Hi Jonas, next project: a robotic lawn mower for owners of big gardens, up to 5,000 m². Many of our customers are past pushing a mower and don't want a weekly gardener. We sell it under our own brand and a contract manufacturer builds it, 30,000 a year. Factory cost should stay near 450 euros, and our dealers must be able to service it with ordinary tools.

It should run 3.7 hours on a charge at a mean draw of 70 W, on 36 V like our other cordless products, and recharge in 90 minutes. Slopes go up to 40%, and it will drop off kerbs and bump into trees. Owners set the grass height from the app, at least from 25 to 50 mm, and change blades without tools. One person has to carry it, so 18 kg at most, and no more than 800 mm long, 600 wide and 330 high, to get through garden gates and under benches. It lives outdoors and gets hosed down: IP56. It must pass IEC 60335-2-107. I want the blades standing still within 2 seconds when somebody lifts it or presses stop.

The boundary wire and the dock exist already. The dock needs a mouth 122 mm wide and 53 high in the nose, centred 94 mm above the lawn. Its own two contacts stand at that height and face outward, 96 mm apart. It gives 42 V and 5.4 A. The manufacturer is a normal power-tool house: die casting, presses, machining, plastics, welding, painting and electronics assembly on site, with the usual suppliers for rubber, springs, castings, forgings, sintered parts, motors and cells.

The designer's answer:

## What 5,000 m² asks of the machine

At 0.5 m/s a 280 mm cutting circle sweeps 0.14 m²/s, or 504 m² an hour. With 3.7 hours of mowing and 80 minutes of charging in turn, that averages 370 m² an hour, so the lawn's whole area takes about 13.5 hours. A 200 mm circle would take 19 hours and leave little time for overlap. I choose 280 mm.

I size the loads at the mass limit, 18 kg or 177 N. A 40% slope pulls with 177 × 0.371 = 66 N, and an assumed 10% rolling drag adds 16 N: 82 N in all. For a kerb I let one wheel take three times the weight, 530 N. A collision at full speed brings ½ × 18 × 0.5² = 2.25 J.

## Two driven wheels, with the battery between their motors

Steering by the speed difference of two rear wheels lets the mower turn on the spot in front of a wall; a steered axle can't. Four driven wheels would grip better, but two more 0.9 kg gearmotors would take a 16 kg machine to 17.8 kg before their housings, and the cost aim rules them out. Two free casters carry the nose.

Each 240 mm wheel needs 41 N × 0.12 m = 4.9 N m on the slope. The 52 mm planetary gearmotor gives 6 N m rated and 12 peak, at 42 rpm. The motors lie on the axle line, and the battery fits between them, so its weight helps the driven wheels to grip. The disc comes 215 mm ahead of the axle, then the casters and the dock's mouth.

The gearmotor's own bearings don't carry the wheel. A 12 mm stainless axle runs in two 6001 bearings. The tread's middle stands 23 mm outside the outer one: 530 N × 23 mm = 12.2 N m, which is 72 MPa in the axle. The bearings sit in a ribbed housing. Die-cast aluminium would do, but its seats need boring too, and it is heavier and dearer than glass-filled nylon, which I mould and then bore.

## Blades that give way

A rigid steel bar of 280 × 40 × 2.5 mm weighs 0.22 kg and holds 45 J at 2,400 rpm. Three loose blades of about 3.4 g hold 1.6 J each and fold back under the disc when they hit something. They are stamped from 0.76 mm stainless strip, hardened and ground.

A ring with keyholes locks in the necks of the three blade pins with an 8 degree twist, and a sprung lever catches a peg on the disc. The owner needs no tool. The disc sits directly on a 68 mm brushless motor of 0.3 N m, so there is no belt to wear.

## Raising the disc 40 mm without tilting it

A 200 mm swing arm would tip the disc by 5.7 degrees at each end of the travel, 28 mm across the circle. Instead the motor stands in a cup that slides on two 8 mm rods and sets the blades from 20 to 60 mm.

A Tr10 × 2 screw lifts it. The small gearmotor gives 0.35 N m, and 24:36 gears make that 0.53. At an assumed 25% efficiency, 2π × 0.53 / 0.002 × 0.25 gives about 410 N; I rate it at 300. The cutting unit weighs some 20 N, and the rest is for packed grass and for friction, since the nut pulls beside the rods. The thread's 4 degree lead locks itself, so the height holds without a brake.

If the shield over the disc meets a root, the wheels can push with 2 × 12 / 0.12 = 200 N. Ribs on the cup brace its guides for that; their strength has yet to be worked out.

## A hood that feels trees and hands

A stiff shell that gives 2 mm would stop 2.25 J with a mean of 1,100 N. I float the hood on four sprung stalks. It moves 6 mm against their springs, then hard TPU skirts meet rings on the mounts and give some 7 mm more: about 170 N on average. A magnet under the roof and a three-axis Hall sensor tell the direction of the hit, which motor current alone would not.

When the hood is lifted, plungers in the mounts rise up to 8 mm and their magnets leave Hall switches. The stop key works the same way: at rest its magnets hold two switches on, so a lost magnet or a loose lead also reads as stop. Transistors then short the blade motor's phases, and after a stop the wheel motors' too, which brakes them even without supply.

## One dry room

Sealing each board in its own box would multiply seals and connectors. One tub and one lid meet on a plane, with a single silicone seal squeezed from 3.9 to 3 mm by 24 screws. Lift, collision and stop are sensed by magnets through the lid's wall, so they need no holes. What must pass the wall gets its own seal: lip seals on the axles, a rubber bellows round the moving cup, M12 connectors for the hood's leads. The blade motor's shaft has only its bearing's own seal; if the hose test finds water behind it, it gets a lip seal too. The light boards lie outside and are varnished all over.

## 259 Wh

3.7 h × 70 W is 259 Wh. Ten groups of three 18650 cells of 2.4 Ah give 36 V × 7.2 Ah = 259 Wh. At 5.4 A they refill in 80 minutes, not counting the taper at the end. The cells stand in flame-retardant PC-ABS with their own monitor board, whose two switches are also the main switch.

## Making 30,000 a year

Injection moulds pay at this number. The visible shells are ASA for the sun, the light strips PC, tub, lid and wheels glass-filled PP, and the loaded brackets glass-filled nylon. Walls are mostly 2 to 4 mm with about a degree of draft. Treads are moulded over the wheels. The casters' spindles are cold headed, their stems and the axles turned, the wheels' steel hubs sintered. Motors, cells, bearings, shaft seals, O-rings, lead screw, transducers and connectors are bought.

## Leads, assembly and service

Power leads for the blade and the dock run along the left of the tub, the front board's signals along the right. The blade motor's lead has a loop for the 40 mm stroke.

The guide rods and the cutting unit go into the tub first, then the bridge over them, the axle units, boards and battery. The lid follows, with its leads plugged in while it hangs 120 mm above. Casters, hood mounts, disc and wheels come next, then the hood snaps on and its three plugs are screwed in from below. A dealer unscrews three plugs from below and pulls the hood off its four balls one by one, at some 200 N each.

## Check against the brief

- Size: met, 705 × 525 × 291 mm of 800 × 600 × 330. Mass: met, 16 kg of 18, without the holding brakes still to come.
- Grass height: met, 20 to 60 mm, set by a motor; the app's link over the main board's radios is to be tested. At the lowest setting the pins' feet are only 15.5 mm above the lawn and may touch bumps; if trials show it, the app's range has to start at 25 mm.
- 5,000 m²: the swept area suffices; real coverage is to be tested. The blades end 122 mm inside the mower's flank, which keeps feet away but leaves a strip uncut along walls. Somebody must trim it, and the buyer has yet to say whether owners will.
- 3.7 hours: not met yet, and to be tested. The nominal 259 Wh just cover it at 70 W, with no reserve for ageing, and the diode behind the charging contacts keeps the cells short of full. It takes 18650 cells of about 3 Ah, which fit the same holders.
- Recharge in 90 minutes: 80 plus the taper, to be tested. Ten minutes are short for that; the larger cells would take in the 7.2 Ah for 3.7 hours mostly before it, but from empty to full they need 100 minutes plus the taper. The buyer has yet to say whether the 7.2 Ah will do.
- 40% slope: not met yet. The motor torque suffices straight uphill; turning on the slope and grip on wet grass are to be tested. There is no holding brake, so a mower that is switched off on a slope can creep, even towards somebody. No mower may be sold until each wheel motor has a brake that holds without current, which takes money and part of the 70 W. Only 12 mm is free between each motor and the battery, so it takes a flat brake or a shorter motor.
- Kerbs: not met yet, and drops are to be tested. The axle stands an upright blow: 72 MPa, and 67 in the circlip's groove, where 303 stainless yields at about 200. A caster's 8 mm stem sees 530 N × 22 mm of trail = 11.7 N m, or 230 MPa, about where soft 304 yields, so I make it of 17-4 PH stainless steel, aged at 550 °C, which yields at about 1,000 MPa. Sideways blows come on top, and whether 8 mm also stands those has to be worked out. The buffers' travel when it hits a tree is to be tested too.
- IP56, IEC 60335-2-107 and the 2 second stop: to be tested.
- Blades without tools: met. Dock: met. The mouth is as given, and its sprung leaves stand 92 mm apart at rest, so the dock's contacts push each of them out by 2 mm. Boundary wire: two coils on the front board pick it up, to be tested.
- Service with ordinary tools: met, but the battery lies under the lid's 24 screws, and the seal must be right again afterwards.
- 450 euros: not costed; a priced parts list has to show it before release. Two driven wheels, moulded housings and the single lid seal serve it.
- 30,000 a year: the processes suit it. The top cover's parting faces are nearly upright beside the wheel arches, so its tool gets hardened inserts there.

The model still lacks the wheel motors' holding brakes and the larger cells.

design.py (build123d, millimetres) builds the pieces and their assembly, and ends with product, the parts list, where each made piece names the folder of its shop programs. Its other words: bodies: what moves as one, the first standing still; joins: how the copies of a body hold; joints: a tree, each at 0 in the pose drawn; holds_by: the pair that keeps a setting, or hand, or load; stops: copies that meet at the end of a range; loops: pins that close a linkage; couples: gears, screws, belts and cables; rolls: how it runs on the floor; springs: their two ends; cables: drawn only; order: each copy with the way it comes from, and how far; show: about six seconds of the product at work; along: threaded on before the wire is fixed; flexes: a piece that bends as the hinge; slings: cloth or cord fast to two bodies; limbs: a latch, tab or flap that bends as part of its piece; yearly: how many are made in a year; spec: the ratings, loads, sizes and flows of such a product; drives: what moves each axis; tools: tool points with their payload; unit: two parts of one bought reducer or screw. Part 1 of 4:

FILE: design.py
"""Robotic lawn mower for 5,000 m2: a floating hood over a sealed chassis, two drive wheels, two casters and a lifting blade disc."""

import math
from bisect import bisect
from functools import cache

from build123d import *


def oblong(w, h, r, u=0, v=0):
    """Outlines are lists of corners (u, v, radius); this one is w by h about u, v."""
    return [(u + a * w / 2, v + b * h / 2, r) for a, b in ((1, -1), (1, 1), (-1, 1), (-1, -1))]


# The nose points to -y; the origin lies on the lawn under the middle of the rear axle.
SIDES = (1, -1)
DRAFT = math.tan(math.radians(1))
WALL = 3
SEAM = 0.3
CORNER_R, FLANGE_R, ROOT_R = 1.5, 1.2, 0.8  # inside corners of mouldings: between walls, under flanges, and at the roots of ribs
RELIEF = 0.7  # depth of a rounded groove, where a spigot's root has no room for a fillet
GATE_SUNK = 0.8  # a gate lies so far under a face that slides
PILOT, CLEAR, BOSS = 3.4, 4.6, 8.4  # for 4.2 thread-forming screws
SMALL_PILOT, SMALL_CLEAR, SMALL_BOSS = 2.3, 3.2, 6.2  # for 2.9 thread-forming screws
BOARD = 1.6
MAGNET_SEAT, LIFT_MAGNET_SEAT = 6.15, 10.15
BEARING_GRIP, BORING_STOCK = 0.06, 0.6  # a bored seat is so much smaller than its bearing, and moulded so much smaller again

# Hood
HOOD_PLAN = [(0, -512, 1200), (124, -503, 32), (226, -378, 160), (239, -230, 1200), (233, 160, 45), (0, 170, 1500)]  # half, at HOOD_WAIST
HOOD_WAIST, HOOD_LEAN = 150, math.tan(math.radians(2))
ROOF = [  # y, height of the middle, x where the bevel begins, fall of the bevel
    (-530, 193, 203, 0.5), (-473, 209, 203, 0.5), (-407, 225, 203, 0.55), (-340, 241, 200, 0.9), (-280, 255, 198, 1.1), (-180, 276, 197, 1.15),
    (-80, 288, 204, 1.25), (-20, 291, 211, 1.25), (60, 286, 212, 1.25), (120, 273, 212, 1.25), (190, 244, 212, 1.25)]
CROWN_R, CROWN_FALL, BEVEL_R = 1700, math.radians(5.5), 30
BROW = [(-560, 191), (-499, 191, 60), (-385, 203.5, 200), (-319, 201, 22), (-263, 105)]  # seam over the light strip, in side view
SILL = [(-560, 174), (-499, 174, 60), (-380, 183, 100), (-340, 177, 40), (-274, 105)]  # seam under the light strip
LEDGE = [(-560, 146), (-497, 146, 40), (-462, 153, 25), (-370, 108, 60), (-265, 112, 200), (-120, 120)]  # inner edge of the trim
LEDGE_DROP = 7  # the walls reach so far down behind the trim
FLANGE_IN, FLANGE_T, FLANGE_END = 26, 2.5, -376  # flanges behind light strip and fascia
BADGE_Y, BADGE_D, BADGE_SUNK, BADGE_PROUD = -402, 120, 0.9, 0.7
ROOF_CAP_X, ROOF_CAP_Y, ROOF_CAP_D, ROOF_CAP_H, ROOF_CAP_STEM = 162, -364, 16, 1.2, 8
SWEEP_BEVEL = (7, 1.6)  # width and depth of the bevel behind the light strip's ends
SONAR_X, SONAR_Z, SONAR_BEZEL, SONAR_HOLE, SONAR_FACE = 80, 159.5, 23, 18, -509
LIGHT_BOARDS = [(0, -490, 181, 0), (154.5, -435, 184, 51), (-154.5, -435, 184, -51), (0, 149, 230, 180)]  # x, y, z, turn
LIGHT_PITCH, LIGHT_GRIP, LIGHT_SEAT = 100, 12, BOARD + 2.5
BUMPER_POSTS = [(s * x, y) for x, y in ((102, -486), (152, -440)) for s in SIDES]
TAB_Z, TRIM_PAD = 122, 147  # underside of the bumper's tabs, top of the trim's pads
JOIN_X, JOIN_Y, JOIN_Z = (-160, -55, 55, 160), -12, 266  # where the rear cover is screwed under the top cover
HATCH = [(0, 5, 0), (87, 5, 26), (87, 141, 26), (0, 141, 0)]  # opening round the console, 13 clear of it
HATCH_Z, TAIL_Z, TAIL_W, TAIL_BROW, TAIL_SILL = 257, 140, 150, 238, 226  # rear cover, light and panel
TAIL_LAND = [(197, 130), (240, 130), (232, 200)]  # blunts the rear cover's edge behind each arch
MOUNTS = [(s * x, y, deck) for x, y, deck in ((125, -322, 178), (135, 80, 216)) for s in SIDES]
SOCKET_TOP, SOCKET_T, SOCKET_PITCH = 44, 4, 38  # over a mount's deck
COMB, COMB_H, COMB_T = 56, 6, 1.5  # honeycomb under the roof: pitch, height and thickness of its ribs
LEAD_GRIP, LEAD_SLOT = (-118, -422, 192), 3  # a fork under the roof pinches the lights' lead and takes its pull
BUMP_Y, BUMP_Z = -215, 238  # magnet that tells a collision and that the hood is on

# Bumper
BUMPER_PLAN = [(0, -542, 1300), (158, -528, 55), (232, -395, 300), (254, -260, 900), (260, -100, 0)]
BUMPER_END = -147
BUMPER = [  # way along the plan; heights of top, scoop's brow, back wall's top and foot, lip, bottom; depth of the scoop
    (0, 140, 129, 123, 64, 52, 38, 15), (95, 140, 129, 123, 65, 52, 38, 16), (116, 140, 129, 119, 67, 53, 38, 18), (132, 140, 128, 101, 69, 54, 38, 21),
    (152, 140, 126, 76, 71, 55, 38.5, 23), (175, 135, 119, 76, 73, 60, 39, 21), (210, 123, 100, 78, 75, 70, 39.5, 11), (243, 112, 83, 81.5, 80, 78.5, 40, 0), (275, 102, 83, 81.5, 80, 78.5, 40.5, 0),
    (300, 99.5, 83, 81.5, 80, 78.5, 41, 0), (400, 106, 83, 81.5, 80, 78.5, 42.5, 0), (560, 118, 83, 81.5, 80, 78.5, 45, 0)]
BUMPER_BOW, BUMPER_EDGE = 2.5, 4
TRIM_T = 3.3
TRIM_LAND = 0.8  # a flat on its upper edge
FLANK_SCREW, FLANK_Z, TRIM_REST = (245, -154), 48, 114  # each arch carries an end of the bumper and of the trim
TRIM_WAYS = [(0, 0), (120, 104), (150, 128), (175, 158), (230, 212), (290, 262), (400, 364), (560, 520)]  # way along the bumper, and along the hood
PORT_W, PORT_H, PORT_Z, PORT_RIM, PORT_BACK, PORT_EARS = 122, 53, 94, -512, -468, 76

# Wheel arches
ARCH_Y, ARCH_Z, ARCH_IN, ARCH_FRONT_Z, ARCH_REAR_Z = 7, 117, 201, FLANK_Z, 68
ARCH = [(ARCH_IN, 155, 0), (262.5, 149.5, 6), (262.5, 141, 0), (260, 141, 0), (260, 146.8, 3.5), (ARCH_IN, 152, 0)]  # x, radius
ARCH_POSTS = [(207, -75, 253), (207, -120, 238), (207, 115, 240)]

# Drive wheels; along their own axis, from the inner side of the tread
WHEEL_R, TREAD_W, WHEEL_X = 120, 42, 210
RIM_R, LUGS, LUG_H = 110, 24, 6
WEB_Z, HUB_Z, HUB_AF, HUB_HEX, HUB_SPIGOT, HUB_GRIP = 36, 14, 9, 24, 15.4, 12
RING_R, COVER_R, COVER_EDGE, COVER_TOP, COVER_BACK = 106, 99.5, 47.5, 52, 42
SPOKES, SPOKE_TURN, COVER_SCREW_R, CAP_D = 6, 32, 78, 22
SPOKE_GAP = [(4, 0, 5), (86, -29, 10), (93, 0, 60), (86, 29, 10)]

# Chassis
TUB_PLAN = [(0, -428, 0), (84, -428, 20), (92, -366, 14), (170, -360, 22), (170, 136, 14), (0, 136, 0)]  # half, at the rim
TUB_WALL, FLOOR_Z, SUMP_Z, GRIP_Z, RIM_Z = 4, 122, 52, 98, 175
TUB_SIDE = [(-500, 220), (-500, FLOOR_Z), (-60, FLOOR_Z, 3), (-58, SUMP_Z, 6.5), (84, SUMP_Z, 6.5), (86, FLOOR_Z, 3), (114, FLOOR_Z, 4), (116, GRIP_Z, 7), (200, GRIP_Z), (200, 220)]
FLOOR_TOP, DECK_Z = FLOOR_Z + TUB_WALL, RIM_Z + WALL
GROOVE_W, GROOVE_H, SEAL_W, SEAL_H = 5, 3, 3.2, 3.9
LIP_T, LIP_H, LIP_GAP = 2.4, 14, 0.6  # it hangs inside the tub's wall, and keeps the lid's edge straight between the screws
LUG_X, LUG_Y, RIB_YS = 179.5, 145.5, (-282, -204, -126, -47)
LID_LUGS = [(s * x, y) for x, y in ((40, -440), (98, -415), (108, -374), (166, -369), *((LUG_X, y) for y in (*RIB_YS, 47, 120)), (120, LUG_Y), (40, LUG_Y)) for s in SIDES]
DOME, DOME_Z, DOME_RIBS = oblong(176, 413, 24, 0, -78.5), 232, (-255, -85, -50, -15)
SHOULDER, SHOULDER_Z = oblong(322, 86, 16, 0, 86), MOUNTS[2][2]
TOWER, TOWER_Z = oblong(144, 104, 16, 0, 71.5), 264
BAY, BAY_Z = oblong(68, 60, 5, 0, 134), DOME_Z + 2  # under the stop key; it is open astern, so rain and grit run out
SOCKETS = {"Charge": (48, -402, 0), "Light": (-48, -406, 0), "Sonar": (-48, -378, 50)}  # M12, IEC 61076-2, for the hood's leads: x, y and the turn of the plug's tail
PLUG_DROP, PLUG_TAIL = 26, 27  # an angled plug's tail: under the floor, and its length
VENT = (-125, 10)
ANTENNAS, ANTENNA, ANTENNA_Z = [(s * 104, 86) for s in SIDES], (12, 64, [(0, -27), (0, 27)]), SHOULDER_Z - 12
SPEAKER_Y, SPEAKER_Z, SPEAKER_D = -392, FLOOR_TOP + 7, 40
GASKET, GASKET_GAP = (SPEAKER_D - 4, SPEAKER_D, 2), 1.35  # foam under the speaker: bore, outside and thickness, and as squeezed
SPEAKER_SCREWS = [(s * 23.2, SPEAKER_Y) for s in SIDES]
CABLE_FORKS = [(s * 112, y) for y in (-270, -190, -90) for s in SIDES]

# Axle units; z runs outward from the mower's middle
GEARBOX_X, GEARBOX_D, GEARBOX_RING, GEARBOX_PILOT, GEARBOX_SHAFT = 158, 52, 22, 29, 10
SEAT_X, SPIGOT_D, HOUSING_T, HOUSING_PITCH, HOUSING_END = 182, 58, 3.5, 64, 222.5
GLAND_D, GLAND_L, LEAD_IN, LEAD_IN_ANGLE = SPIGOT_D + 4, 3, 2, 18  # the O-ring's room in the tub, ISO 3601-2; a collar on the housing pushes the ring past the lead-in
AXLE_D, AXLE_BEARING, AXLE_BEARINGS_X, SEAL_X, SEAL_D = 12, (12, 28, 8, 17.1), (185, 204), 215, 30
SOCKET_X, SOCKET_D, SOCKET_END, SOCKET_DEEP, COLLAR_D = 161, 19, 181, 18, 16
RUN_OUT, RUN_OUT_D = SOCKET_X + 16.5, 4  # cross hole in which the socket's keyway ends
GROOVE_X = AXLE_BEARINGS_X[1] + AXLE_BEARING[2] + 0.15
AXLE_END, AXLE_TAP, AXLE_CENTRE = WHEEL_X + WEB_Z + WALL - 0.5, 15, 6.8  # it ends short, so that the screw clamps the hub to its shoulder
AXLE_AF = HUB_AF - 0.2  # the round centres the hub, and the flats have room for milling and sintering
WHEEL_RATIO = 77

# Casters
CASTER_X, CASTER_Y, CASTER_TRAIL, CASTER_R, CASTER_W, CASTER_RIM = 128, -402, 22, 45, 30, 41.5
CASTER_BEARING, STEM_BEARINGS_Z = (8, 22, 7, 12.5), (116, RIM_Z - 10)
FORK_TOP, FORK_T, FORK_GAP = 100, 4, 33.4
CASTER_PIN, CASTER_HEAD, STEM_SEAT, CLIP_GROOVE, CLIP_T = 8, (13, 2.5), 7.938, 7, 0.9
SPINDLE_D = CASTER_PIN - 0.02  # f7: it slides by hand through the fork and both bearings, and a clip keeps it
STEM_GRIP, SPINDLE_GRIP = STEM_BEARINGS_Z[1] + CASTER_BEARING[2] - FORK_TOP + FORK_T + 0.4, FORK_GAP + 2 * FORK_T + 0.4

# Cutting unit; it stands at the middle of its stroke, about its own axis
CUTTER_Y, CUT_R, CUT_Z, STROKE = -215, 140, 40, 20
PIN_R, BLADE_W, BLADE_T, BLADE_HEEL, BLADE_HOLE, BLADE_BEVEL = 112, 19, 0.76, 10, 8.25, 20
BLADE_TIP = round(math.sqrt(CUT_R**2 - (BLADE_W / 2) ** 2) - PIN_R, 1)
BLADE_PIN, BLADE_PIN_HEAD, BLADE_PIN_Z, PIN_NECK, NECK_Z = 8, (11.5, 2), 50, 5, (36.85, 39)
DISC_R, DISC_Z, DISC_MID_Z, PAD_R, TWIST = 122, 41.2, 46, 104, 8
LOCK_IN, LOCK_OUT, LOCK_Z, LOCK_FOOT, LOCK_PLAY = 95, 122, 37, 35.5, 0.8
PEG_R, PEG_TURN, LEVER_Y, LEVER_T = 88.3, 78, 83.3, 2.8
POISE_W, POISE_IN, POISE_TURN = 28, 84, 277  # the ring's counterweight, opposite its lever: width, inner radius and place
HUB_D, HUB_FLANGE, HUB_SCREW_R, HUB_TOP, SHAFT_D, KEY, KEYWAY = 20, (44, 49, 55), 16, 64, 10, 3, 6.4
SHIELD_R, SHIELD_Z, CUP_R, CUP_Z, CUP_TOP, MOTOR_D, MOTOR_H, MOTOR_RING = 150, 61, 43, 65, 165, 68, 62, 22
WELL_R, BELLOWS_R, BELLOWS_T, BELLOWS_FOLDS, CLAMP_R, CLAMP_T = 49, (47.5, 55.5), 1.2, 5, 70, 5.5
BEAD_R, BEAD_W, BEAD_H, BEAD_GROOVE = (38.5, 60), 2.6, 3.2, (3.4, 2.5)  # beads at the bellows' foot and head; their grooves' width, and the room that these leave
MOTOR_SEAL, MOTOR_GROOVE = (54, 2), (2.8, 1.5)  # O-ring under the blade motor, and its groove
ROD_X, ROD_Y, ROD_D, ROD_Z, GUIDE_Z, GUIDE_D = 62, 40, 8, (125, 215), (155, 183), 8.1
BRACE_T, BRACE_FOOT, BRACE_Z, TIE_Y, TIE_Z = 3, (CUP_R + 1, -4), 180, CUP_R + 1, 173  # ribs on the motor cup: a brace from each guide to its wall, and a tie between the guides
END_PLAY = 0.6  # of rods and lead screw, between tub and bridge
SCREW_Y, SCREW_PITCH, NUT_PITCH, THREAD_Z, JOURNAL = 68, 2, 28, (133, 201), 6
BRIDGE_Z, BRIDGE_T, LEG_Z = GUIDE_Z[1] + STROKE, 3.5, 139
LEGS = [(s * x, y) for x, y in ((48, 92), (66, 8)) for s in SIDES]
PINION, GEAR, GEAR_Z, GEAR_W = 24, 36, BRIDGE_Z + 9, 8  # teeth of module 1
GEAR_AF, PINION_HUB = 4, 12
PINION_Y = SCREW_Y + (PINION + GEAR) / 2
HOME_AT, HOME_Z = (-33, 54), 172

# Hood mounts; z runs up from the deck
WELL_D, WELL_DEEP, MOUNT_PITCH, LIFT, BUMP = 26, 24, 56, 8, 15
BUFFER_D, BUFFER_Z, SKIRT_D, SKIRT_Z = 45, 30, 56.6, 18  # after 6 of float a socket's skirt meets the ring on its cap, and gives 7 more in a full-speed collision
PLUNGER_D, STALK_D, STALK_WIRE, STALK_Z, BALL_D, BALL_Z = 12, 14, 2, (9, 33), 10, 44
PLUNGER_GATE = WELL_D / 2 - 0.3 - GATE_SUNK  # a flat on the plunger's flange
BALL_MOUTH, STALK_THREAD = 9.2, (10.6, 2.5, 2)  # the spring is screwed on its spigots: diameter, pitch and turns of their thread
BOOT_R, BOOT_T, BOOT_FOLDS, FOLDS_Z = (11, 15.5), 0.85, 5, 8.6
CUFF_R, BOOT_LIP_R = (10, 13), 7.2  # the boot's cuff is stretched on the cap, and its lip lies over the ball head's collar
MOUNT_SEAL, MOUNT_GROOVE, BREATHER_W = (WELL_D, 2), (2.8, 1.5), 2  # O-ring under a mount's cap, its groove, and the slits through which the boot breathes
LIFT_SPRING = (18, 0.8, WELL_DEEP - WALL)  # outside, wire, fitted length; with the boot it takes 7 N at full lift, half of what hangs on a front mount

# Console
CONSOLE, CONSOLE_Z = oblong(148, 110, 18, 0, 73), 276
CONSOLE_SCREWS = [(s * x, y) for x, y in ((22, 27), (62, 42), (62, 76), (40, 97)) for s in SIDES]
SPRUE = (0, 27)  # the pad from which the lid's sprue is cut, in front of the keypad and clear of it
CURB, CURB_Z, MAT_T, MAT_RIM, MAT_SQUEEZE = oblong(100, 52, 6, 0, 62), TOWER_Z + 3, 1.3, 4, 0.8
WINDOW, KEYS, ELECTRODES = oblong(66, 24, 4, 0, 52), [(x, 78) for x in (-30, 0, 30)], [(42.5, 46), (42.5, 58)]
STOP_KEY, STOP_TOP, STOP_POSTS, STOP_TRAVEL = oblong(64, 26, 7, 0, 108), 283, [(s * 23, 112) for s in SIDES], 6
STOP_MAGNETS, STOP_MAGNET_Z, STOP_HALL_Y = [(s * 9, 109.4) for s in SIDES], 256.7, 97.5  # at rest they hold the switches on; half the travel turns their field round
STOP_SPRING, STOP_FOOT = (6, 0.6, 14), 248  # outside, wire, fitted length; the shoulders on which the key ends its travel
STOP_SEAT = STOP_TOP - 2.5 - STOP_SPRING[2]
ELECTRODE, GROMMET_Z = (3, 16.5, 6, 1.2), 271  # shank, its length, head, its height; its end presses a spring contact on the panel board

# Battery
PACK_Y, CELL_PITCH, CELL_D, CELL_L, CELL_ROWS, CELL_Z = 13, 20, 18.4, 65, (5, 6), 61.8
STRAP_T, STRAP_LAP, HOLDER_H, PAD_T = 0.3, 12, 8, 4.2
PACK_FLOOR, PACK_TOP = 58.5, 130.1  # each foam pad is squeezed to 3
NTC_Z = 100
PACK_POSTS = [(s * 64, PACK_Y + v * 52) for s in SIDES for v in SIDES]

# Charging contacts
CONTACT_X, CONTACT_T, CONTACT_W, CONTACT_R, CONTACT_FOOT, CONTACT_LEG, CONTACT_TIP, CONTACT_BENDS, CONTACT_HOLE = 39, 0.46, 14, 1.2, (7, 9), 27, 10, (97, -55), 3.2
CONTACT_GUARD = CONTACT_W / 2 + 2.2  # to the middle of the rib on each side

# Circlip of the axles
CIRCLIP_T = 1  # ring thickness
CIRCLIP_LUG = 3.3  # height of the lugs, across the ring
CIRCLIP_B = 1.8  # ring's width opposite the gap
CIRCLIP_HOLE = 1.7  # plier holes
CIRCLIP_WIDE = 3.4  # width of a lug, along the ring
CIRCLIP_GROOVE = 11.5  # groove diameter
CIRCLIP_GAP = 3.3  # gap between the lugs, fitted

# Gear motor of the cutting height
LIFT_D = 37  # gearbox diameter
LIFT_GEARS = 24  # gearbox length
LIFT_CAN = 34.5  # motor diameter
LIFT_CAN_L = 30.8  # motor length behind the gearbox
LIFT_OFF = 7  # shaft from the gearbox's middle
LIFT_SHAFT = 6  # shaft diameter
LIFT_FLAT = 5.5  # shaft over its flat
LIFT_SHAFT_L = 21  # shaft's end from the front
LIFT_FLAT_L = 12  # length of the flat
LIFT_BOSS = 12  # boss round the shaft, diameter
LIFT_BOSS_H = 6  # boss height
LIFT_RING = 31  # circle of the six M3 threads, diameter
LIFT_ENCODER = 13  # length of the encoder, 0 without

# Ring terminals of the charging leads
CRIMP_HOLE = 3.2  # hole in the ring
CRIMP_B = 5.7  # ring's outer diameter
CRIMP_T = 0.75  # ring thickness
CRIMP_F = 5  # from the stud's axis to the sleeve
CRIMP_H = 10  # sleeve length
CRIMP_BARREL = 3.3  # barrel's outer diameter; its bore is BARREL - 2 T
CRIMP_BARRELL = 4.8  # barrel length
CRIMP_SLEEVE = 4.3  # sleeve diameter before crimping

# Circuit boards: length, width and screw holes; sockets by the name of what they take
EAR_POSTS = [(s * 106, -44) for s in SIDES]
MAIN_BOARD, MAIN_AT = (300, 48, [(-143, -14), (143, -14), (-143, 5), (143, 5), (-48, 4), (48, 4), *EAR_POSTS]), (0, 105, 141)
MAIN_EARS = (76, -52)  # their inner and their front edge; they carry the motors' brakes and sockets
MAIN_PLUGS = {"left wheel": (124, -44), "blade": (88, -44), "height": (60, -18), "charger": (30, -17), "battery": (12, -17), "monitor": (-8, -19), "front": (-60, -19), "panel": (-82, -19),
              "right wheel": (-124, -44), "left lift": (134, 19), "grip": (110, 19), "home": (-110, 19), "bump": (-122, 19), "right lift": (-134, 19)}
GRIP_BOARD, GRIP_AT, GRIP_PLUG = (150, 9, [(-70, 0), (70, 0)]), (0, 125.4, GRIP_Z + 10), (59, 0)  # it feels a hand on the handle
FRONT_BOARD, FRONT_AT = (284, 44, [(-104, 0), (104, 0), (-36, 0), (36, 0)]), (0, -327, 141)
FRONT_PLUGS = {"main": (-70, 16), "light": (-40, -16), "left sonar": (22, -16), "right sonar": (-22, -16), "speaker": (54, -16)}
PANEL_BOARD, PANEL_AT = (108, 71, [(-47, -27), (47, -27), (-47, 16), (47, 16)]), (0, 64.5, TOWER_Z - 11 - BOARD)
PANEL_PLUG = (-47, -6)
RADIO_PLUGS = [(-59, 14.5), (-94, 19)]  # Wi-Fi and mobile, on the main board
LIGHT_BOARD, LIGHT_PLUGS = (116, 16, [(-LIGHT_PITCH / 2, 0), (LIGHT_PITCH / 2, 0)]), {"in": (-36, 4), "out": (36, 4)}  # their leads are soldered in
HALL_BOARD, HALL_PLUG = (34, 20, [(-12, 0), (12, 0)]), (0, -6)
PACK_BOARD, PACK_AT = (76, 96, [c[:2] for c in oblong(64, 84, 0)]), (12, PACK_Y, PACK_TOP + 10)
PACK_PLUGS = {"minus": (-31, -31), "taps": (-31, 0), "thermistor": (-31, -20), "plus": (-31, 31), "out": (20, 39), "monitor": (-18, 41)}


def curve(rows, x):
    """The values at x on smooth curves through rows (x, values...) that never overshoot."""
    rates = [[(v - u) / (b[0] - a[0]) for u, v in zip(a, b)] for a, b in zip(rows, rows[1:])]
    slopes = [rates[0], *([2 * p * q / (p + q) if p * q > 0 else 0 for p, q in zip(a, b)] for a, b in zip(rates, rates[1:])), rates[-1]]
    k = min(max(bisect([r[0] for r in rows], x) - 1, 0), len(rows) - 2)
    h = rows[k + 1][0] - rows[k][0]
    t = (x - rows[k][0]) / h
    return [(1 + 2 * t) * (1 - t) ** 2 * a + t * (1 - t) ** 2 * h * p + t * t * (3 - 2 * t) * b + t * t * (t - 1) * h * q
            for a, b, p, q in zip(rows[k], rows[k + 1], slopes[k], slopes[k + 1])][1:]


def both(half):
    """A whole outline from its right half."""
    return [c for c in half if c[0] or c[2]] + [(-u, v, r) for u, v, r in half[::-1] if u]


def outline(corners, inset=0, z=0):
    """A closed wire through corners, each rounded by its radius, and drawn in by inset."""
    spots = [Vector(c[0], c[1], z) for c in corners]
    hand = math.copysign(1, sum(a.X * b.Y - b.X * a.Y for a, b in zip(spots, spots[1:] + spots[:1])))
    bends = []
    for k, spot in enumerate(spots):
        come, go = (spot - spots[k - 1]).normalized(), (spots[(k + 1) % len(spots)] - spot).normalized()
        turn = math.atan2(come.cross(go).Z, come.dot(go))
        left = Vector(0, 0, 1).cross(come + go).normalized()
        spot = spot + left * (hand * inset / math.cos(turn / 2))
        r = corners[k][2] if len(corners[k]) > 2 else 0
        r = r and max(r - inset * hand * math.copysign(1, turn), 0.2)
        reach = r * abs(math.tan(turn / 2))
        bends.append((spot - come * reach, spot + left * math.copysign(r / math.cos(turn / 2) - r, turn), spot + go * reach))
    edges = []
    for (a, m, b), after in zip(bends, bends[1:] + bends[:1]):
        edges += [Edge.make_three_point_arc(a, m, b)] if (a - b).length > 1e-6 else []
        edges += [Edge.make_line(b, after[0])] if (b - after[0]).length > 1e-6 else []
    return Wire(edges)


def drafted(corners, root, tip, inset=0, lean=DRAFT):
    """A prism along z that has its outline at root and narrows toward tip; a negative lean widens it."""
    return Solid.make_loft([outline(corners, inset, root), outline(corners, inset + lean * abs(tip - root), tip)], ruled=True)


def post(x, y, root, tip, d, lean=DRAFT / 1.5):
    """A round boss or core pin along z, d across at its tip and thicker toward its root."""
    at = Plane((x, y, root), z_dir=(0, 0, tip - root), x_dir=(1, 0, 0))
    return Solid.make_cone(d / 2 + lean * abs(tip - root), d / 2, abs(tip - root), at) if lean else Solid.make_cylinder(d / 2, abs(tip - root), at)


def pin(x, y, z0, z1, d):
    return post(x, y, z0, z1, d, 0)


def section(corners):
    """A face to revolve about z, from corners (r, z)."""
    return Plane.XZ * Face(outline(corners))


def across(corners, reach=300, inset=0):
    """A side view (y, z) carried right through the mower."""
    return Solid.extrude(Plane.YZ.offset(-reach) * Face(outline(corners, inset)), (2 * reach, 0, 0))


def under(line, lift=0):
    """All that lies under a seam that is given in side view."""
    return across([(y, z + lift, *r) for y, z, *r in line] + [(line[-1][0] + 1, -10), (line[0][0], -10)])


def band(sections):
    """A smooth strip through sections that have the same number of corners."""
    steps = list(range(len(sections)))
    rails = [Edge.make_spline(list(spots), parameters=steps) for spots in zip(*sections)]
    faces = [Face.make_surface_from_curves(a, b) for a, b in zip(rails, rails[1:] + rails[:1])]
    solid = Solid(Shell(faces + [Face(Wire.make_polygon(sections[k])) for k in (0, -1)])).fix()
    return solid


def spread(spots, at, turn=0):
    """Spots (u, v) of a part that stands at a place, turned about z."""
    c, s = math.cos(math.radians(turn)), math.sin(math.radians(turn))
    return [(at[0] + u * c - v * s, at[1] + u * s + v * c) for u, v in spots]


def rib(a, b, root, tip, t=2):
    """An upright rib from spot a to spot b, t thick at its tip."""
    way = Vector(b) - Vector(a)
    corners = spread([c[:2] for c in oblong(way.length, t, 0)], tuple((Vector(a) + Vector(b)) / 2), math.degrees(math.atan2(way.Y, way.X)))
    return drafted(corners, tip, root, 0, -DRAFT / 1.7)


def ring_of(r, count, turn=0):
    return [spread([(r, 0)], (0, 0), turn + k * 360 / count)[0] for k in range(count)]


def inside_corners(part):
    """The edges at which two faces meet in a sharp inside corner."""
    meeting = {}
    for face in part.faces():
        for edge in face.edges():
            meeting.setdefault(edge, []).append((face.normal_at(edge @ 0.5), edge % 0.5))
    return ShapeList(edge for edge, faces in meeting.items() if len(faces) == 2 and faces[0][0].cross(faces[0][1]).dot(faces[1][0]) > 0.4)


FORWARD = Plane.XZ  # its x is x, its y is z, and its z runs toward the nose


# ---------------------------------------------------------------- Hood
@cache
def flank(inset):
    """The hood's upright surface, or one that lies inset behind it."""
    return drafted(both(HOOD_PLAN), 90, 310, inset + (90 - HOOD_WAIST) * HOOD_LEAN, HOOD_LEAN)


@cache
def roof(inset):
    """All that lies under the crowned and bevelled roof, or under a surface inset below it."""
    sections = []
    for y in range(ROOF[0][0], ROOF[-1][0] + 1, 30):
        high, edge, fall = curve(ROOF, y)
        high += CROWN_R * (1 / math.cos(CROWN_FALL) - 1) - inset * (math.hypot(1, curve(ROOF, y + 1)[0] - high) - 1)
        low = high - edge * math.tan(CROWN_FALL)
        half = [(0, high, CROWN_R), (edge, low, BEVEL_R), (270, low - (270 - edge) * fall, 0), (270, 60, 0)]
        sections.append(FORWARD.offset(-y) * outline(both(half), inset))
    return Solid.make_loft(sections)


@cache
def side_view(line):
    wire = outline([*line, (line[-1][0] + 1, -500), (line[0][0], -500)])
    spots = [e @ (k / 16) for e in wire.edges() for k in range(17)]
    return sorted({round(p.X, 4): p.Y for p in spots if p.Y > 0 and line[0][0] < p.X <= line[-1][0]}.items())


def height(line, y):
    """The height of a seam at y."""
    spots = side_view(tuple(line))
    k = bisect([p[0] for p in spots], y)
    (y0, z0), (y1, z1) = spots[k - 1], spots[k]
    return z0 + (z1 - z0) * (y - y0) / (y1 - y0)


@cache
def plan_view(half):
    wire = outline(both(list(half)))
    start = min((e @ 0.5 for e in wire.edges()), key=lambda p: p.Y)
    return wire, wire.param_at_point(start) * wire.length


def station(half, way):
    """The spot so far along a plan from the middle of the nose, and the direction inward there."""
    wire, start = plan_view(tuple(half))
    at = (start + way) / wire.length
    return wire @ at, Vector(0, 0, 1).cross(wire % at)


def arched(corners):
    """A section (x, radius) carried round the left wheel and down both its sides."""
    axis = Axis((0, ARCH_Y, ARCH_Z), (1, 0, 0))
    top = FORWARD.offset(-ARCH_Y) * Pos(0, ARCH_Z) * Face(outline(corners))
    ends = [(top.rotate(axis, s * 89), Vector(0, -s * DRAFT, -1)) for s in SIDES]
    whole = Solid.revolve(ends[1][0], 178, axis).fuse(*(Solid.extrude(face, way * 100) for face, way in ends))
    return whole.rotate(Axis((ARCH[1][0], 0, ARCH_FRONT_Z), (0, 1, 0)), -0.6)


@cache
def arch_rooms():
    left = arched([(ARCH_IN - SEAM, 1), (280, 1), (280, 148.4), (ARCH_IN - SEAM, ARCH[0][1] + SEAM)])
    return [left, left.mirror(Plane.YZ)]


@cache
def hood_shell():
    outer = flank(-1) & roof(0)
    edge = [e for e in outer.edges() if min(v.Z for v in e.vertices()) > 150]
    sides = [e for f in outer.faces() if f.bounding_box().min.Z < 91 for e in f.edges()]
    outer = outer.solid().fillet(2.5, [e for e in edge if e in sides])
    shell = (outer - (flank(WALL - 1) & roof(WALL))).solid()
    return shell.fillet(FLANGE_R, inside_corners(shell))


def light_posts(boards):
    return [(x, y, b[2]) for b in boards for x, y in spread([(-LIGHT_PITCH / 2, 0), (LIGHT_PITCH / 2, 0)], b, b[3])]


def cover_bosses(front):
    """Where screws go up into the top cover or the rear cover: x, y and the boss's foot."""
    spots = [(x, y, z + LIGHT_SEAT) for x, y, z in light_posts(LIGHT_BOARDS)]
    spots += [(s * x, y, z) for x, y, z in ARCH_POSTS for s in SIDES]
    spots += [(x + s * SOCKET_PITCH / 2, y, deck + SOCKET_TOP) for x, y, deck in MOUNTS for s in SIDES]
    spots += [(x, JOIN_Y, JOIN_Z + WALL) for x in JOIN_X]
    return [p for p in spots if (p[1] < 0) == front]


def hanging(spots):
    """Hollow screw bosses under the roof."""
    tubes = [post(x, y, 300, z, BOSS - 1, DRAFT / 1.8) - post(x, y, z, 300, PILOT - (300 - z) * DRAFT, DRAFT / 1.9) for x, y, z in spots]
    return (Compound(tubes) & roof(WALL / 2)).solids()


def honeycomb():
    """Ribs under the roof; the collision magnet hangs in the middle of a cell."""
    row = COMB * math.sqrt(3) / 2
    spots = [((i + k % 2 / 2) * COMB, BUMP_Y + k * row) for k in range(-2, 5) for i in range(-3, 4 - k % 2)]
    cells = [(spread(ring_of((COMB - COMB_T) / math.sqrt(3), 6, 30), (x, y)), curve(ROOF, y)[0] - x * x / 2 / CROWN_R) for x, y in spots]
    field = (drafted(oblong(5.6 * COMB, 5.4 * row, 0, 0, BUMP_Y + row), 300, 220) & roof(WALL / 2)) - roof(WALL + COMB_H)
    return field - [drafted(cell, z - 25, z + 15, -0.15, DRAFT / 1.8) for cell, z in cells]


def lead_fork():
    (x, y, z), turn = LEAD_GRIP, 50
    blade = rib(*spread([(-6, 0), (6, 0)], (x, y), turn), z + 40, z - 4.5, 1.4) & roof(WALL / 2)
    return blade - drafted(spread([c[:2] for c in oblong(LEAD_SLOT, 6, 0)], (x, y), turn), z + 2, z - 4.5, 0, -DRAFT)


def badge_plug(grow=0):
    return post(0, BADGE_Y, 260, 190, BADGE_D + 2 * grow - 1)


def roof_cap_places():
    """A cap's stem stands upright, and its head leans with the roof: the places of the two, and that lean."""
    high = curve(ROOF, ROOF_CAP_Y)[0]
    rise, fall = curve(ROOF, ROOF_CAP_Y + 0.5)[0] - curve(ROOF, ROOF_CAP_Y - 0.5)[0], ROOF_CAP_X / CROWN_R
    z, turn = high - ROOF_CAP_X**2 / 2 / CROWN_R - 0.05, math.degrees(math.atan2(fall, rise))
    return [Location((s * ROOF_CAP_X, ROOF_CAP_Y, z), (0, 0, s * turn)) for s in SIDES], math.degrees(math.atan(math.hypot(rise, fall)))


def sweep_bevel():
    """What the bevel takes off the top cover's left edge, where the light strip sweeps down."""
    (y0, z0, _), (y1, z1) = BROW[-2:]
    (wide, deep), run, sections = SWEEP_BEVEL, Vector(0, y1 - y0, z1 - z0), []
    on_flank = lambda p: Vector(max(q.X for q, _ in flank(-1).find_intersection_points(Axis(p, (1, 0, 0)))), p.Y, p.Z)
    for t, sunk in ((-0.02, -1.5), (0.2, deep), (1.1, deep)):  # it runs out in the strip's corner
        at = Vector(0, y0, z0) + run * t
        edge = on_flank(at) - Vector(sunk, 0, 0)
        way = Vector(0, -run.Z, run.Y).normalized() * wide + Vector(deep + 0.3, 0, 0)
        sections.append(Wire.make_polygon([edge - way / 4, edge + way * 2, edge + way * 2 + Vector(3, 0, 0), edge - way / 4 + Vector(7, 0, 0)]))
    return Solid.make_loft(sections, ruled=True)


def make_top_cover():
    foot = [(y, z - LEDGE_DROP, *r) for y, z, *r in LEDGE[:-1] + [(-100, 121)]]
    with BuildPart() as cover:
        add(hood_shell())
        add(across([(0, 60), (200, 60), (200, 320), (-3, 320)]), mode=Mode.SUBTRACT)
        add([under(BROW), under(foot), *arch_rooms()], mode=Mode.SUBTRACT)
        add(badge_plug(0.2) - roof(BADGE_SUNK), mode=Mode.SUBTRACT)
        add([sweep_bevel(), sweep_bevel().mirror(Plane.YZ)], mode=Mode.SUBTRACT)
        add([at * pin(0, 0, -8, 4, ROOF_CAP_STEM - 0.08) for at in roof_cap_places()[0]], mode=Mode.SUBTRACT)
        add([*hanging(cover_bosses(True)), honeycomb(), lead_fork()])
        add(post(0, BUMP_Y, 280, BUMP_Z, 12.6) & roof(WALL / 2))  # carries the collision magnet
        add([pin(0, BUMP_Y, BUMP_Z, BUMP_Z + 5, LIFT_MAGNET_SEAT), post(0, BUMP_Y, BUMP_Z, curve(ROOF, BUMP_Y)[0] - 4.2, 8.4)], mode=Mode.SUBTRACT)
    return cover.part


def make_badge():
    with BuildPart() as badge:
        add(post(0, BADGE_Y, 190, 260, BADGE_D - 2) & roof(-BADGE_PROUD))
        add(roof(BADGE_SUNK - 0.1), mode=Mode.SUBTRACT)  # room for its tape
    return badge.part


def make_roof_cap():
    r, lean = ROOF_CAP_D / 2, Rot(roof_cap_places()[1], 0, 0)
    with BuildPart() as cap:
        add(lean * Solid.revolve(section([(0, 0), (r, 0), (r - 0.8, ROOF_CAP_H, 0.8), (0, ROOF_CAP_H)]), 360, Axis.Z))
        add((post(0, 0, 3, -6, ROOF_CAP_STEM - 0.1, DRAFT / 1.8) - post(0, 0, -6, 3, ROOF_CAP_STEM - 2.6)) & lean * pin(0, 0, -10, 0.1, ROOF_CAP_D))
    return cap.part


def tail_notch(top, bottom, inset=0):
    """The part of the hood's tail that the rear light and the rear panel fill."""
    corners = [(s * (TAIL_W - inset + (TAIL_BROW - z) * 0.2), z) for s, z in ((1, bottom), (1, top), (-1, top), (-1, bottom))]
    return Solid.extrude(FORWARD.offset(-138) * Face(outline(corners)), (0, 60, 0))


def make_rear_cover():
    seam = lambda z: (-2.2 + (z - JOIN_Z) * DRAFT, z)
    with BuildPart() as cover:
        add(hood_shell())
        add(Solid.make_loft([outline(oblong(w, l, 0, 0, -18), 0, z) for w, l, z in ((370, 40, JOIN_Z), (376, 41.2, 300))], ruled=True) & roof(WALL / 2))  # step that reaches under the top cover; its ends lean 5 degrees
        add(drafted(both(HATCH), HATCH_Z, 300, -2.4, -DRAFT) & roof(WALL / 2) & across([(45, 250), (200, 250), (200, 300), (33, 300)]))  # collar beside and behind the console
        add(across([(-600, 60), (-21, 60), (-21, JOIN_Z + WALL), seam(JOIN_Z + WALL), seam(320), (-600, 320)]), mode=Mode.SUBTRACT)
        add([across([(-600, 60), (100, 60), (100, 200), (-30, 255), (-600, 255)]), under([(0, TAIL_Z), (200, TAIL_Z)])], mode=Mode.SUBTRACT)
        add([across([(-40, 250), seam(250), seam(320), (-40, 320)]) - drafted(oblong(372, 80, 0), 240, 330, 0, 0)], mode=Mode.SUBTRACT)
        add([*arch_rooms(), tail_notch(TAIL_BROW, 100), drafted(both(HATCH), HATCH_Z, 300, 0, -DRAFT)], mode=Mode.SUBTRACT)
        fillet([e for e in inside_corners(cover.part) if e.length > 5 and e.center().Z > TAIL_SILL], FLANGE_R)
        add([Solid.extrude(FORWARD.offset(-140) * Face(outline([(s * x, z) for x, z in TAIL_LAND])), (0, 30, 0)) for s in SIDES], mode=Mode.SUBTRACT)
        add(hanging(cover_bosses(False)))
        add([pin(x, JOIN_Y, JOIN_Z, JOIN_Z + WALL, CLEAR) for x in JOIN_X], mode=Mode.SUBTRACT)
    return cover.part


def flanged_wall(inset, top):
    """A piece of the hood's wall, with an inward flange under the seam at its top."""
    shelf = (flank(inset + 1) - flank(FLANGE_IN)) - under(top, -SEAM - FLANGE_T)
    if top[0][0] < 0:
        shelf -= across([(FLANGE_END, 0), (300, 0), (300, 320), (FLANGE_END + 6, 320)])
    return (flank(inset) - flank(inset + WALL) + shelf) & under(top, -SEAM)


def light_wells(top, boards):
    """Wells in a light strip's flange, which the cover's bosses press on the LED boards."""
    spots = light_posts(boards)
    wells = [post(x, y, z + 30, z + BOARD, 12) & under(top, -SEAM - 1) for x, y, z in spots]
    return wells, [post(x, y, z + 30, z + LIGHT_SEAT, 8.4) for x, y, z in spots], [pin(x, y, z, z + 10, CLEAR) for x, y, z in spots]


def board_posts(top, boards):
    """Spacers through a flange that carry the LED boards."""
    spots = [(x, y, z, height(top, y) - SEAM - FLANGE_T / 2) for x, y, z in light_posts(boards)]
    return [post(x, y, mid, end, BOSS) for x, y, z, mid in spots for end in (z, z - LIGHT_GRIP)], [post(x, y, z - LIGHT_GRIP, z, CLEAR) for x, y, z, _ in spots]


def make_light_strip():
    wells, hollows, holes = light_wells(BROW, LIGHT_BOARDS[:3])
    with BuildPart() as strip:
        add(flanged_wall(0, BROW))
        add([under(SILL), under(LEDGE, -LEDGE_DROP + 4)], mode=Mode.SUBTRACT)
        fillet(inside_corners(strip.part), FLANGE_R)
        add(wells)
        add(hollows, mode=Mode.SUBTRACT)
        add(holes, mode=Mode.SUBTRACT)
    return strip.part


@cache
def fascia_wall():
    posts, holes = board_posts(SILL, LIGHT_BOARDS[:3])
    with BuildPart() as wall:
        add(flanged_wall(0, SILL))
        add(under(LEDGE, -LEDGE_DROP), mode=Mode.SUBTRACT)
        fillet(inside_corners(wall.part), FLANGE_R)
        add(posts + [post(x, y, height(SILL, y) - 1.5, TRIM_PAD, BOSS - 0.6) for x, y in BUMPER_POSTS])
        add(holes + [post(x, y, TRIM_PAD, 185, PILOT - 0.3, DRAFT / 1.8) for x, y in BUMPER_POSTS], mode=Mode.SUBTRACT)
    return wall.part


def make_fascia():
    with BuildPart() as fascia:
        add(fascia_wall())
        add([(FORWARD * post(s * SONAR_X, SONAR_Z, 495, -SONAR_FACE, SONAR_BEZEL)) - flank(WALL / 2) for s in SIDES])
        add([FORWARD * pin(s * SONAR_X, SONAR_Z, 498, 515, SONAR_HOLE) for s in SIDES], mode=Mode.SUBTRACT)
    return fascia.part


def make_rear_light():
    top = [(100, TAIL_BROW), (200, TAIL_BROW)]
    wells, hollows, holes = light_wells(top, LIGHT_BOARDS[3:])
    with BuildPart() as strip:
        add(flanged_wall(0, top) & tail_notch(250, TAIL_SILL, SEAM))
        fillet(inside_corners(strip.part), FLANGE_R)
        add(wells)
        add(hollows, mode=Mode.SUBTRACT)
        add(holes, mode=Mode.SUBTRACT)
    return strip.part


def make_rear_panel():
    top = [(100, TAIL_SILL), (200, TAIL_SILL)]
    posts, holes = board_posts(top, LIGHT_BOARDS[3:])
    with BuildPart() as panel:
        add(flanged_wall(-1, top) & tail_notch(250, TAIL_Z, SEAM))
        fillet(inside_corners(panel.part), FLANGE_R)
        add(FORWARD * drafted([(-90, 120), (90, 120), (70, 172, 14), (-70, 172, 14)], -140, -190, 0, 0), mode=Mode.SUBTRACT)  # way to the handle
        add(posts)
        add(holes, mode=Mode.SUBTRACT)
    return panel.part


@cache
def bumper_ways():
    """Stations along the bumper's left half, closest round its corner."""
    end = 540
    for _ in range(6):
        end += BUMPER_END - station(BUMPER_PLAN, end)[0].Y
    return [*range(0, 100, 20), 98, *range(110, 200, 8), *range(200, 320, 12), 324, 344, *range(370, 520, 30), end]


def bumper_line(way):
    """The bumper's outer line (inset, z) at a station, from bottom to top."""
    top, brow, back_top, back_foot, lip, bottom, depth = curve(BUMPER, way)
    line = [(BUMPER_EDGE, bottom), (0, lip), (depth, back_foot), (depth, back_top), (0, brow), (0, top - BUMPER_EDGE), (BUMPER_EDGE, top)]
    return [(d + BUMPER_BOW * ((z - 80) / 50) ** 2, z) for d, z in line]


def behind(line, wall):
    """A line (inset, z) moved into the wall by its thickness; it ends level at the bottom and upright at the top."""
    normals = [Vector(b[1] - a[1], a[0] - b[0]).normalized() for a, b in zip(line, line[1:])]
    shifts = [Vector(1, 0.1), *((a + b) / (1 + a.dot(b)) for a, b in zip(normals, normals[1:])), Vector(0.05, -1.3)]
    return [(d + wall * s.X, z + wall * s.Y) for (d, z), s in zip(line, shifts)]


def mirrored(sections):
    return [[Vector(-p.X, p.Y, p.Z) for p in s] for s in sections[:0:-1]] + sections


def bumper_band(corners):
    sections = []
    for way in bumper_ways():
        at, inward = station(BUMPER_PLAN, way)
        inward = Vector(-1, 0.02) if way == bumper_ways()[-1] else inward
        sections.append([at + inward * d + Vector(0, 0, z) for d, z in corners(bumper_line(way))])
    return band(mirrored(sections))


def port_outline():
    return oblong(PORT_W, PORT_H, 2, 0, PORT_Z)


def bumper_tab(x, y):
    """A shelf that runs back from the bumper's wall and ends in a level pad."""
    ends = [(-545, 0.012 * (y + 541)), (y - 4, 0), (y + 4, 0), (y + 7, -0.05)]
    return Solid.make_loft([FORWARD.offset(-v) * outline(oblong(22, WALL, 0, x, TAB_Z + WALL / 2), -grow) for v, grow in ends], ruled=True)


def flank_shelf(side):
    """It grows out of the flank's lower edge, and ends in a level pad under the arch's boss."""
    x, y = FLANK_SCREW
    ends = [(-330, DRAFT / 1.9 * (y + 326)), (y - 4, 0), (y + 4, 0), (BUMPER_END - 1, -0.04)]
    return Solid.make_loft([FORWARD.offset(-v) * outline(oblong(24, 2.6, 0, side * (x + 6.5), FLANK_Z - 1.3), -grow) for v, grow in ends], ruled=True)


@cache
def bumper_wall():
    outside = bumper_band(lambda line: [(-45, 20), (1, 20), *behind(line, WALL / 2)[:-1], (line[-1][0] - 2, 150), (-45, 150)])
    inner = [bumper_tab(x, y) for x, y in BUMPER_POSTS] + [flank_shelf(s) for s in SIDES]
    inner += [FORWARD * drafted(port_outline(), -PORT_RIM, 530, -2.2, -DRAFT), *(FORWARD * post(s * PORT_EARS, PORT_Z, 530, -PORT_RIM - 6, BOSS) for s in SIDES)]
    with BuildPart() as wall:
        add(bumper_band(lambda line: line + behind(line, WALL)[::-1]))
        fillet(inside_corners(wall.part).sort_by(lambda e: (e @ 0.5).Y)[:3], FLANGE_R)  # behind the lip, the brow and the upper edge
        add([part - outside for part in inner])
        add(FORWARD * drafted(port_outline(), -PORT_RIM, 545, 0, -DRAFT), mode=Mode.SUBTRACT)
        add([FORWARD * post(s * PORT_EARS, PORT_Z, -PORT_RIM - 7, 516.5, PILOT - 0.2) for s in SIDES], mode=Mode.SUBTRACT)
    return wall.part


def make_bumper():
    with BuildPart() as bumper:
        add(bumper_wall())
        add([pin(x, y, TAB_Z - 1, TAB_Z + WALL + 1, CLEAR) for x, y in BUMPER_POSTS], mode=Mode.SUBTRACT)
        add([pin(s * FLANK_SCREW[0], FLANK_SCREW[1], FLANK_Z - 4, FLANK_Z + 1, CLEAR) for s in SIDES], mode=Mode.SUBTRACT)
    return bumper.part


def make_trim():
    sections = []
    for way in bumper_ways():
        at, inward = station(BUMPER_PLAN, way)
        edge, top = bumper_line(way)[-1]
        outer = at + inward * (edge + 0.45)
        inner, inward = station(HOOD_PLAN, curve(TRIM_WAYS, way)[0])
        if way == bumper_ways()[-1]:
            inner, inward = Vector(inner.X, outer.Y), Vector(-1, 0)
        z = height(LEDGE, inner.Y)
        inner += inward * ((z - HOOD_WAIST) * HOOD_LEAN - curve([(0, 0.9), (300, 0.9), (360, 1.9), (600, 1.9)], way)[0])
        shelf = inner + inward * curve([(0, 27), (215, 27), (290, 4), (600, 4)], way)[0]
        low, lowest = (height(LEDGE, p.Y) - LEDGE_DROP - 0.6 for p in (inner, shelf))
        run = (inner - outer).dot(inward)
        slope, wall, foot = (z - top) / run, min(TRIM_T, run - 1.8), low - TRIM_T
        thick = TRIM_T * math.hypot(1, slope)
        lip = top - thick + 1.4 * slope
        corners = [(outer, top), (inner - inward * TRIM_LAND, z), (inner, z), (inner + inward * 0.25, low), (shelf, lowest), (shelf - inward * 0.1, lowest - TRIM_T), (inner - inward * (wall - 0.3), foot),
                   (inner - inward * wall, max(z - thick - slope * wall, foot + 0.3)), (outer + inward * 1.4, lip), (outer + inward * 0.2, lip)]
        sections.append([p + Vector(0, 0, h) for p, h in corners])
    pads = [(x, y, height(LEDGE, y) - LEDGE_DROP - 2.2) for x, y in BUMPER_POSTS]
    with BuildPart() as trim:
        add(band(mirrored(sections)))
        add([post(x, y, mid, end, BOSS) for x, y, mid in pads for end in (TAB_Z + WALL, TRIM_PAD)])
        add([post(x, y, TAB_Z + WALL, TRIM_PAD, CLEAR) for x, y in BUMPER_POSTS], mode=Mode.SUBTRACT)
    return trim.part


@cache
def make_left_arch():
    inside = arched([(ARCH_IN - 10, 100), (250, 100), (250, 149.2), (ARCH_IN - 10, 154.4)])
    x, y = FLANK_SCREW
    with BuildPart() as arch:
        add(arched(ARCH))
        add([post(x, y, FLANK_Z, FLANK_Z + 14, BOSS), rib((x, y - 2), (x, y + 10.5), FLANK_Z, TRIM_REST, 1.8) - inside])
        add(post(x, y, FLANK_Z, FLANK_Z + 12, PILOT - 0.1), mode=Mode.SUBTRACT)
        add([under([(-200, ARCH_FRONT_Z), (0, ARCH_FRONT_Z)]), under([(1, ARCH_REAR_Z), (200, ARCH_REAR_Z)])], mode=Mode.SUBTRACT)
        add([post(x, y, 190, z, 13) - inside - across([(-300, 0), (300, 0), (300, 150), (-300, 150)]) for x, y, z in ARCH_POSTS])  # screw wells
        add([post(x, y, 170, z - 2.5, 8.8) for x, y, z in ARCH_POSTS], mode=Mode.SUBTRACT)
        add([pin(x, y, z - 3, z, CLEAR) for x, y, z in ARCH_POSTS], mode=Mode.SUBTRACT)
    return arch.part

def make_right_arch():
    with BuildPart() as arch:
        add(make_left_arch().mirror(Plane.YZ))
    return arch.part


# ---------------------------------------------------------------- Drive wheels
def flats(d, af):
    """A round of d with two flats af apart."""
    return Face(Wire.make_circle(d / 2)) & Face.make_rect(2 * d, af)


def make_wheel_hub():
    with BuildPart() as hub:
        extrude(Face(outline(hub_outline(), 0, HUB_Z)), amount=WEB_Z - HUB_Z, dir=(0, 0, 1))
        add(pin(0, 0, WEB_Z, WEB_Z + WALL, HUB_SPIGOT))
        extrude(Pos(0, 0, HUB_Z) * flats(AXLE_D + 0.04, HUB_AF), amount=TREAD_W, dir=(0, 0, 1), mode=Mode.SUBTRACT)
    return hub.part


def hub_outline(wider=0):
    return [(x, y, 2) for x, y in ring_of((HUB_HEX + wider) / math.sqrt(3), 6, SPOKE_TURN)]


@cache
def make_wheel():
    mid = TREAD_W / 2
    rib = Solid.make_loft([outline(oblong(RIM_R - 11, t, 0, RIM_R / 2 + 4, 0), 0, z) for t, z in ((2.6, WEB_Z + 1), (2, HUB_Z + 2))], ruled=True)
    with BuildPart() as wheel:
        revolve(section([(0, WEB_Z), (RIM_R - 3.6, WEB_Z, CORNER_R), (RIM_R - 3, 1), (RIM_R - 0.3, 1), (RIM_R, mid), (RIM_R - 0.3, COVER_BACK),
                         (RING_R - 0.6, COVER_BACK), (RING_R - 0.7, WEB_Z + WALL, 0.5), (0, WEB_Z + WALL)]), Axis.Z)
        revolve(section([(21.6, WEB_Z + 1), (22, 4), (24, 4), (24.4, WEB_Z + 1)]), Axis.Z)  # keeps grass from the seal
        add([Rot(0, 0, SPOKE_TURN + 15 + 30 * k) * rib for k in range(12)])
        add(drafted(hub_outline(2 * WALL + 1), WEB_Z + 1, HUB_Z))
        fillet(inside_corners(wheel.part), ROOT_R)
        add([drafted(hub_outline(), WEB_Z, WEB_Z - HUB_GRIP, 0.04, 0), drafted(hub_outline(), WEB_Z - HUB_GRIP, HUB_Z, 0.04, -DRAFT / 1.9)], mode=Mode.SUBTRACT)  # the steel hub is pressed in
        add(pin(0, 0, WEB_Z, WEB_Z + WALL, HUB_SPIGOT + 0.1), mode=Mode.SUBTRACT)
        add([pin(x, y, WEB_Z, WEB_Z + WALL, SMALL_CLEAR) for x, y in ring_of(COVER_SCREW_R, 3, SPOKE_TURN + 30)], mode=Mode.SUBTRACT)
    return wheel.part


def make_tread():
    mid, base = TREAD_W / 2, WHEEL_R - LUG_H
    lug = [(base - 2, -6.5), (WHEEL_R - 0.03, -3.5, 1), (WHEEL_R - 0.03, 3.5, 1), (base - 2, 6.5)]
    with BuildPart() as tread:
        revolve(section([(RIM_R - 0.3, 1), (base - 0.4, 1), (base, mid), (base - 0.4, TREAD_W), (RIM_R - 0.3, TREAD_W), (RIM_R, mid)]), Axis.Z)
        add([Rot(0, 0, (k + row / 2) * 360 / LUGS) * drafted(lug, mid, end) for k in range(LUGS) for row, end in enumerate((1, TREAD_W))])
    return tread.part


def make_wheel_ring():
    """The cover's rim clamps its inner lip to the wheel."""
    foot, top = WEB_Z + WALL, COVER_EDGE + 0.8
    with BuildPart() as ring:
        revolve(section([(COVER_R - 3, foot), (RING_R - 1.3, foot), (RING_R - 1.5, top - 1.6), (RING_R - 2.8, top), (COVER_R + 1, top), (COVER_R + 0.3, top - 0.8),
                         (COVER_R + 0.2, COVER_BACK), (COVER_R - 2.9, COVER_BACK)]), Axis.Z)
        revolve(section([(COVER_R + 1.7, foot), (RING_R - 2.8, foot), (RING_R - 3, top - 2.6), (COVER_R + 1.9, top - 2.6)]), Axis.Z, mode=Mode.SUBTRACT)
    return ring.part


def dome(drop):
    crown = Edge.make_three_point_arc((0, 0, COVER_TOP - drop), (60, 0, COVER_TOP - drop - (COVER_TOP - COVER_EDGE) * 0.36), (COVER_R - drop - 0.5, 0, COVER_EDGE - drop))
    sides = Wire.make_polygon([crown @ 1, (COVER_R - drop - 0.4, 0, COVER_BACK), (0, 0, COVER_BACK), crown @ 0], close=False)
    return Solid.revolve(Face(Wire([crown, *sides.edges()])), 360, Axis.Z)


def make_wheel_cover():
    turns = [SPOKE_TURN + k * 360 / SPOKES for k in range(SPOKES)]
    screws = ring_of(COVER_SCREW_R, 3, SPOKE_TURN + 30)
    walls = [Rot(0, 0, a) * drafted(SPOKE_GAP, COVER_TOP, COVER_BACK, -2.2, 0.25) for a in turns]
    with BuildPart() as cover:
        add(dome(0))
        add(dome(2.4) - walls - post(0, 0, 60, COVER_BACK, CAP_D + 4), mode=Mode.SUBTRACT)
        add([post(x, y, COVER_EDGE + 0.7, WEB_Z + WALL, SMALL_BOSS) for x, y in screws])
        fillet(inside_corners(cover.part), ROOT_R)
        add([Rot(0, 0, a) * drafted(SPOKE_GAP, COVER_TOP, COVER_BACK, 0, 0.25) for a in turns], mode=Mode.SUBTRACT)
        add([post(0, 0, COVER_TOP + 1, COVER_BACK, CAP_D - 0.2), *(post(x, y, WEB_Z + WALL, COVER_EDGE - 0.5, SMALL_PILOT - 0.1) for x, y in screws)], mode=Mode.SUBTRACT)
    return cover.part


def make_hub_cap():
    """It stands on the wheel, and its bead snaps behind the cover's tube."""
    r, top, foot = CAP_D / 2 - 0.15, COVER_TOP + 0.5, WEB_Z + WALL
    with BuildPart() as cap:
        revolve(section([(0, top), (r - 0.1, top, 0.6), (r, COVER_BACK), (r + 0.5, COVER_BACK - 0.5), (r + 0.48, COVER_BACK - 1.4), (r - 0.4, foot), (r - 1.3, foot), (r - 1.45, top - 1.6), (0, top - 1.6)]), Axis.Z)
    return cap.part


# ---------------------------------------------------------------- Chassis
def cutter(spots):
    """Spots about the cutting unit's axis, in the mower's frame."""
    return spread(spots, (0, CUTTER_Y))


CLAMP_SCREWS = ring_of(CLAMP_R, 8, 22.5)


def bosses(spots, root, tip, d=BOSS, pilot=PILOT, deep=12):
    """Screw bosses that end at tip, and their pilot holes."""
    way = math.copysign(1, tip - root)
    return [post(x, y, root, tip, d) for x, y in spots], [post(x, y, tip, tip - way * deep, pilot - deep * DRAFT / 1.8, DRAFT / 1.8) for x, y in spots]


def small_bosses(spots, root, tip, deep=9):
    return bosses(spots, root, tip, SMALL_BOSS, SMALL_PILOT, deep)


def rim_plate(root, tip):
    """The flange that tub and lid share, with its screw lugs."""
    return drafted(both(TUB_PLAN), root, tip, -GROOVE_W - 2.6).fuse(*(post(x, y, root, tip, 13, DRAFT) for x, y in LID_LUGS))


def tub_room(inset):
    room = (drafted(both(TUB_PLAN), RIM_Z, 40, inset) & across(TUB_SIDE, inset=inset)).solid()
    walls = [f for f in room.faces() if f.bounding_box().max.Z > RIM_Z - 0.1]
    floors = [e for f in room.faces() if f not in walls for e in f.edges()]
    return room.fillet(5.5 - inset, list({e for f in walls for e in f.edges() if e in floors}))
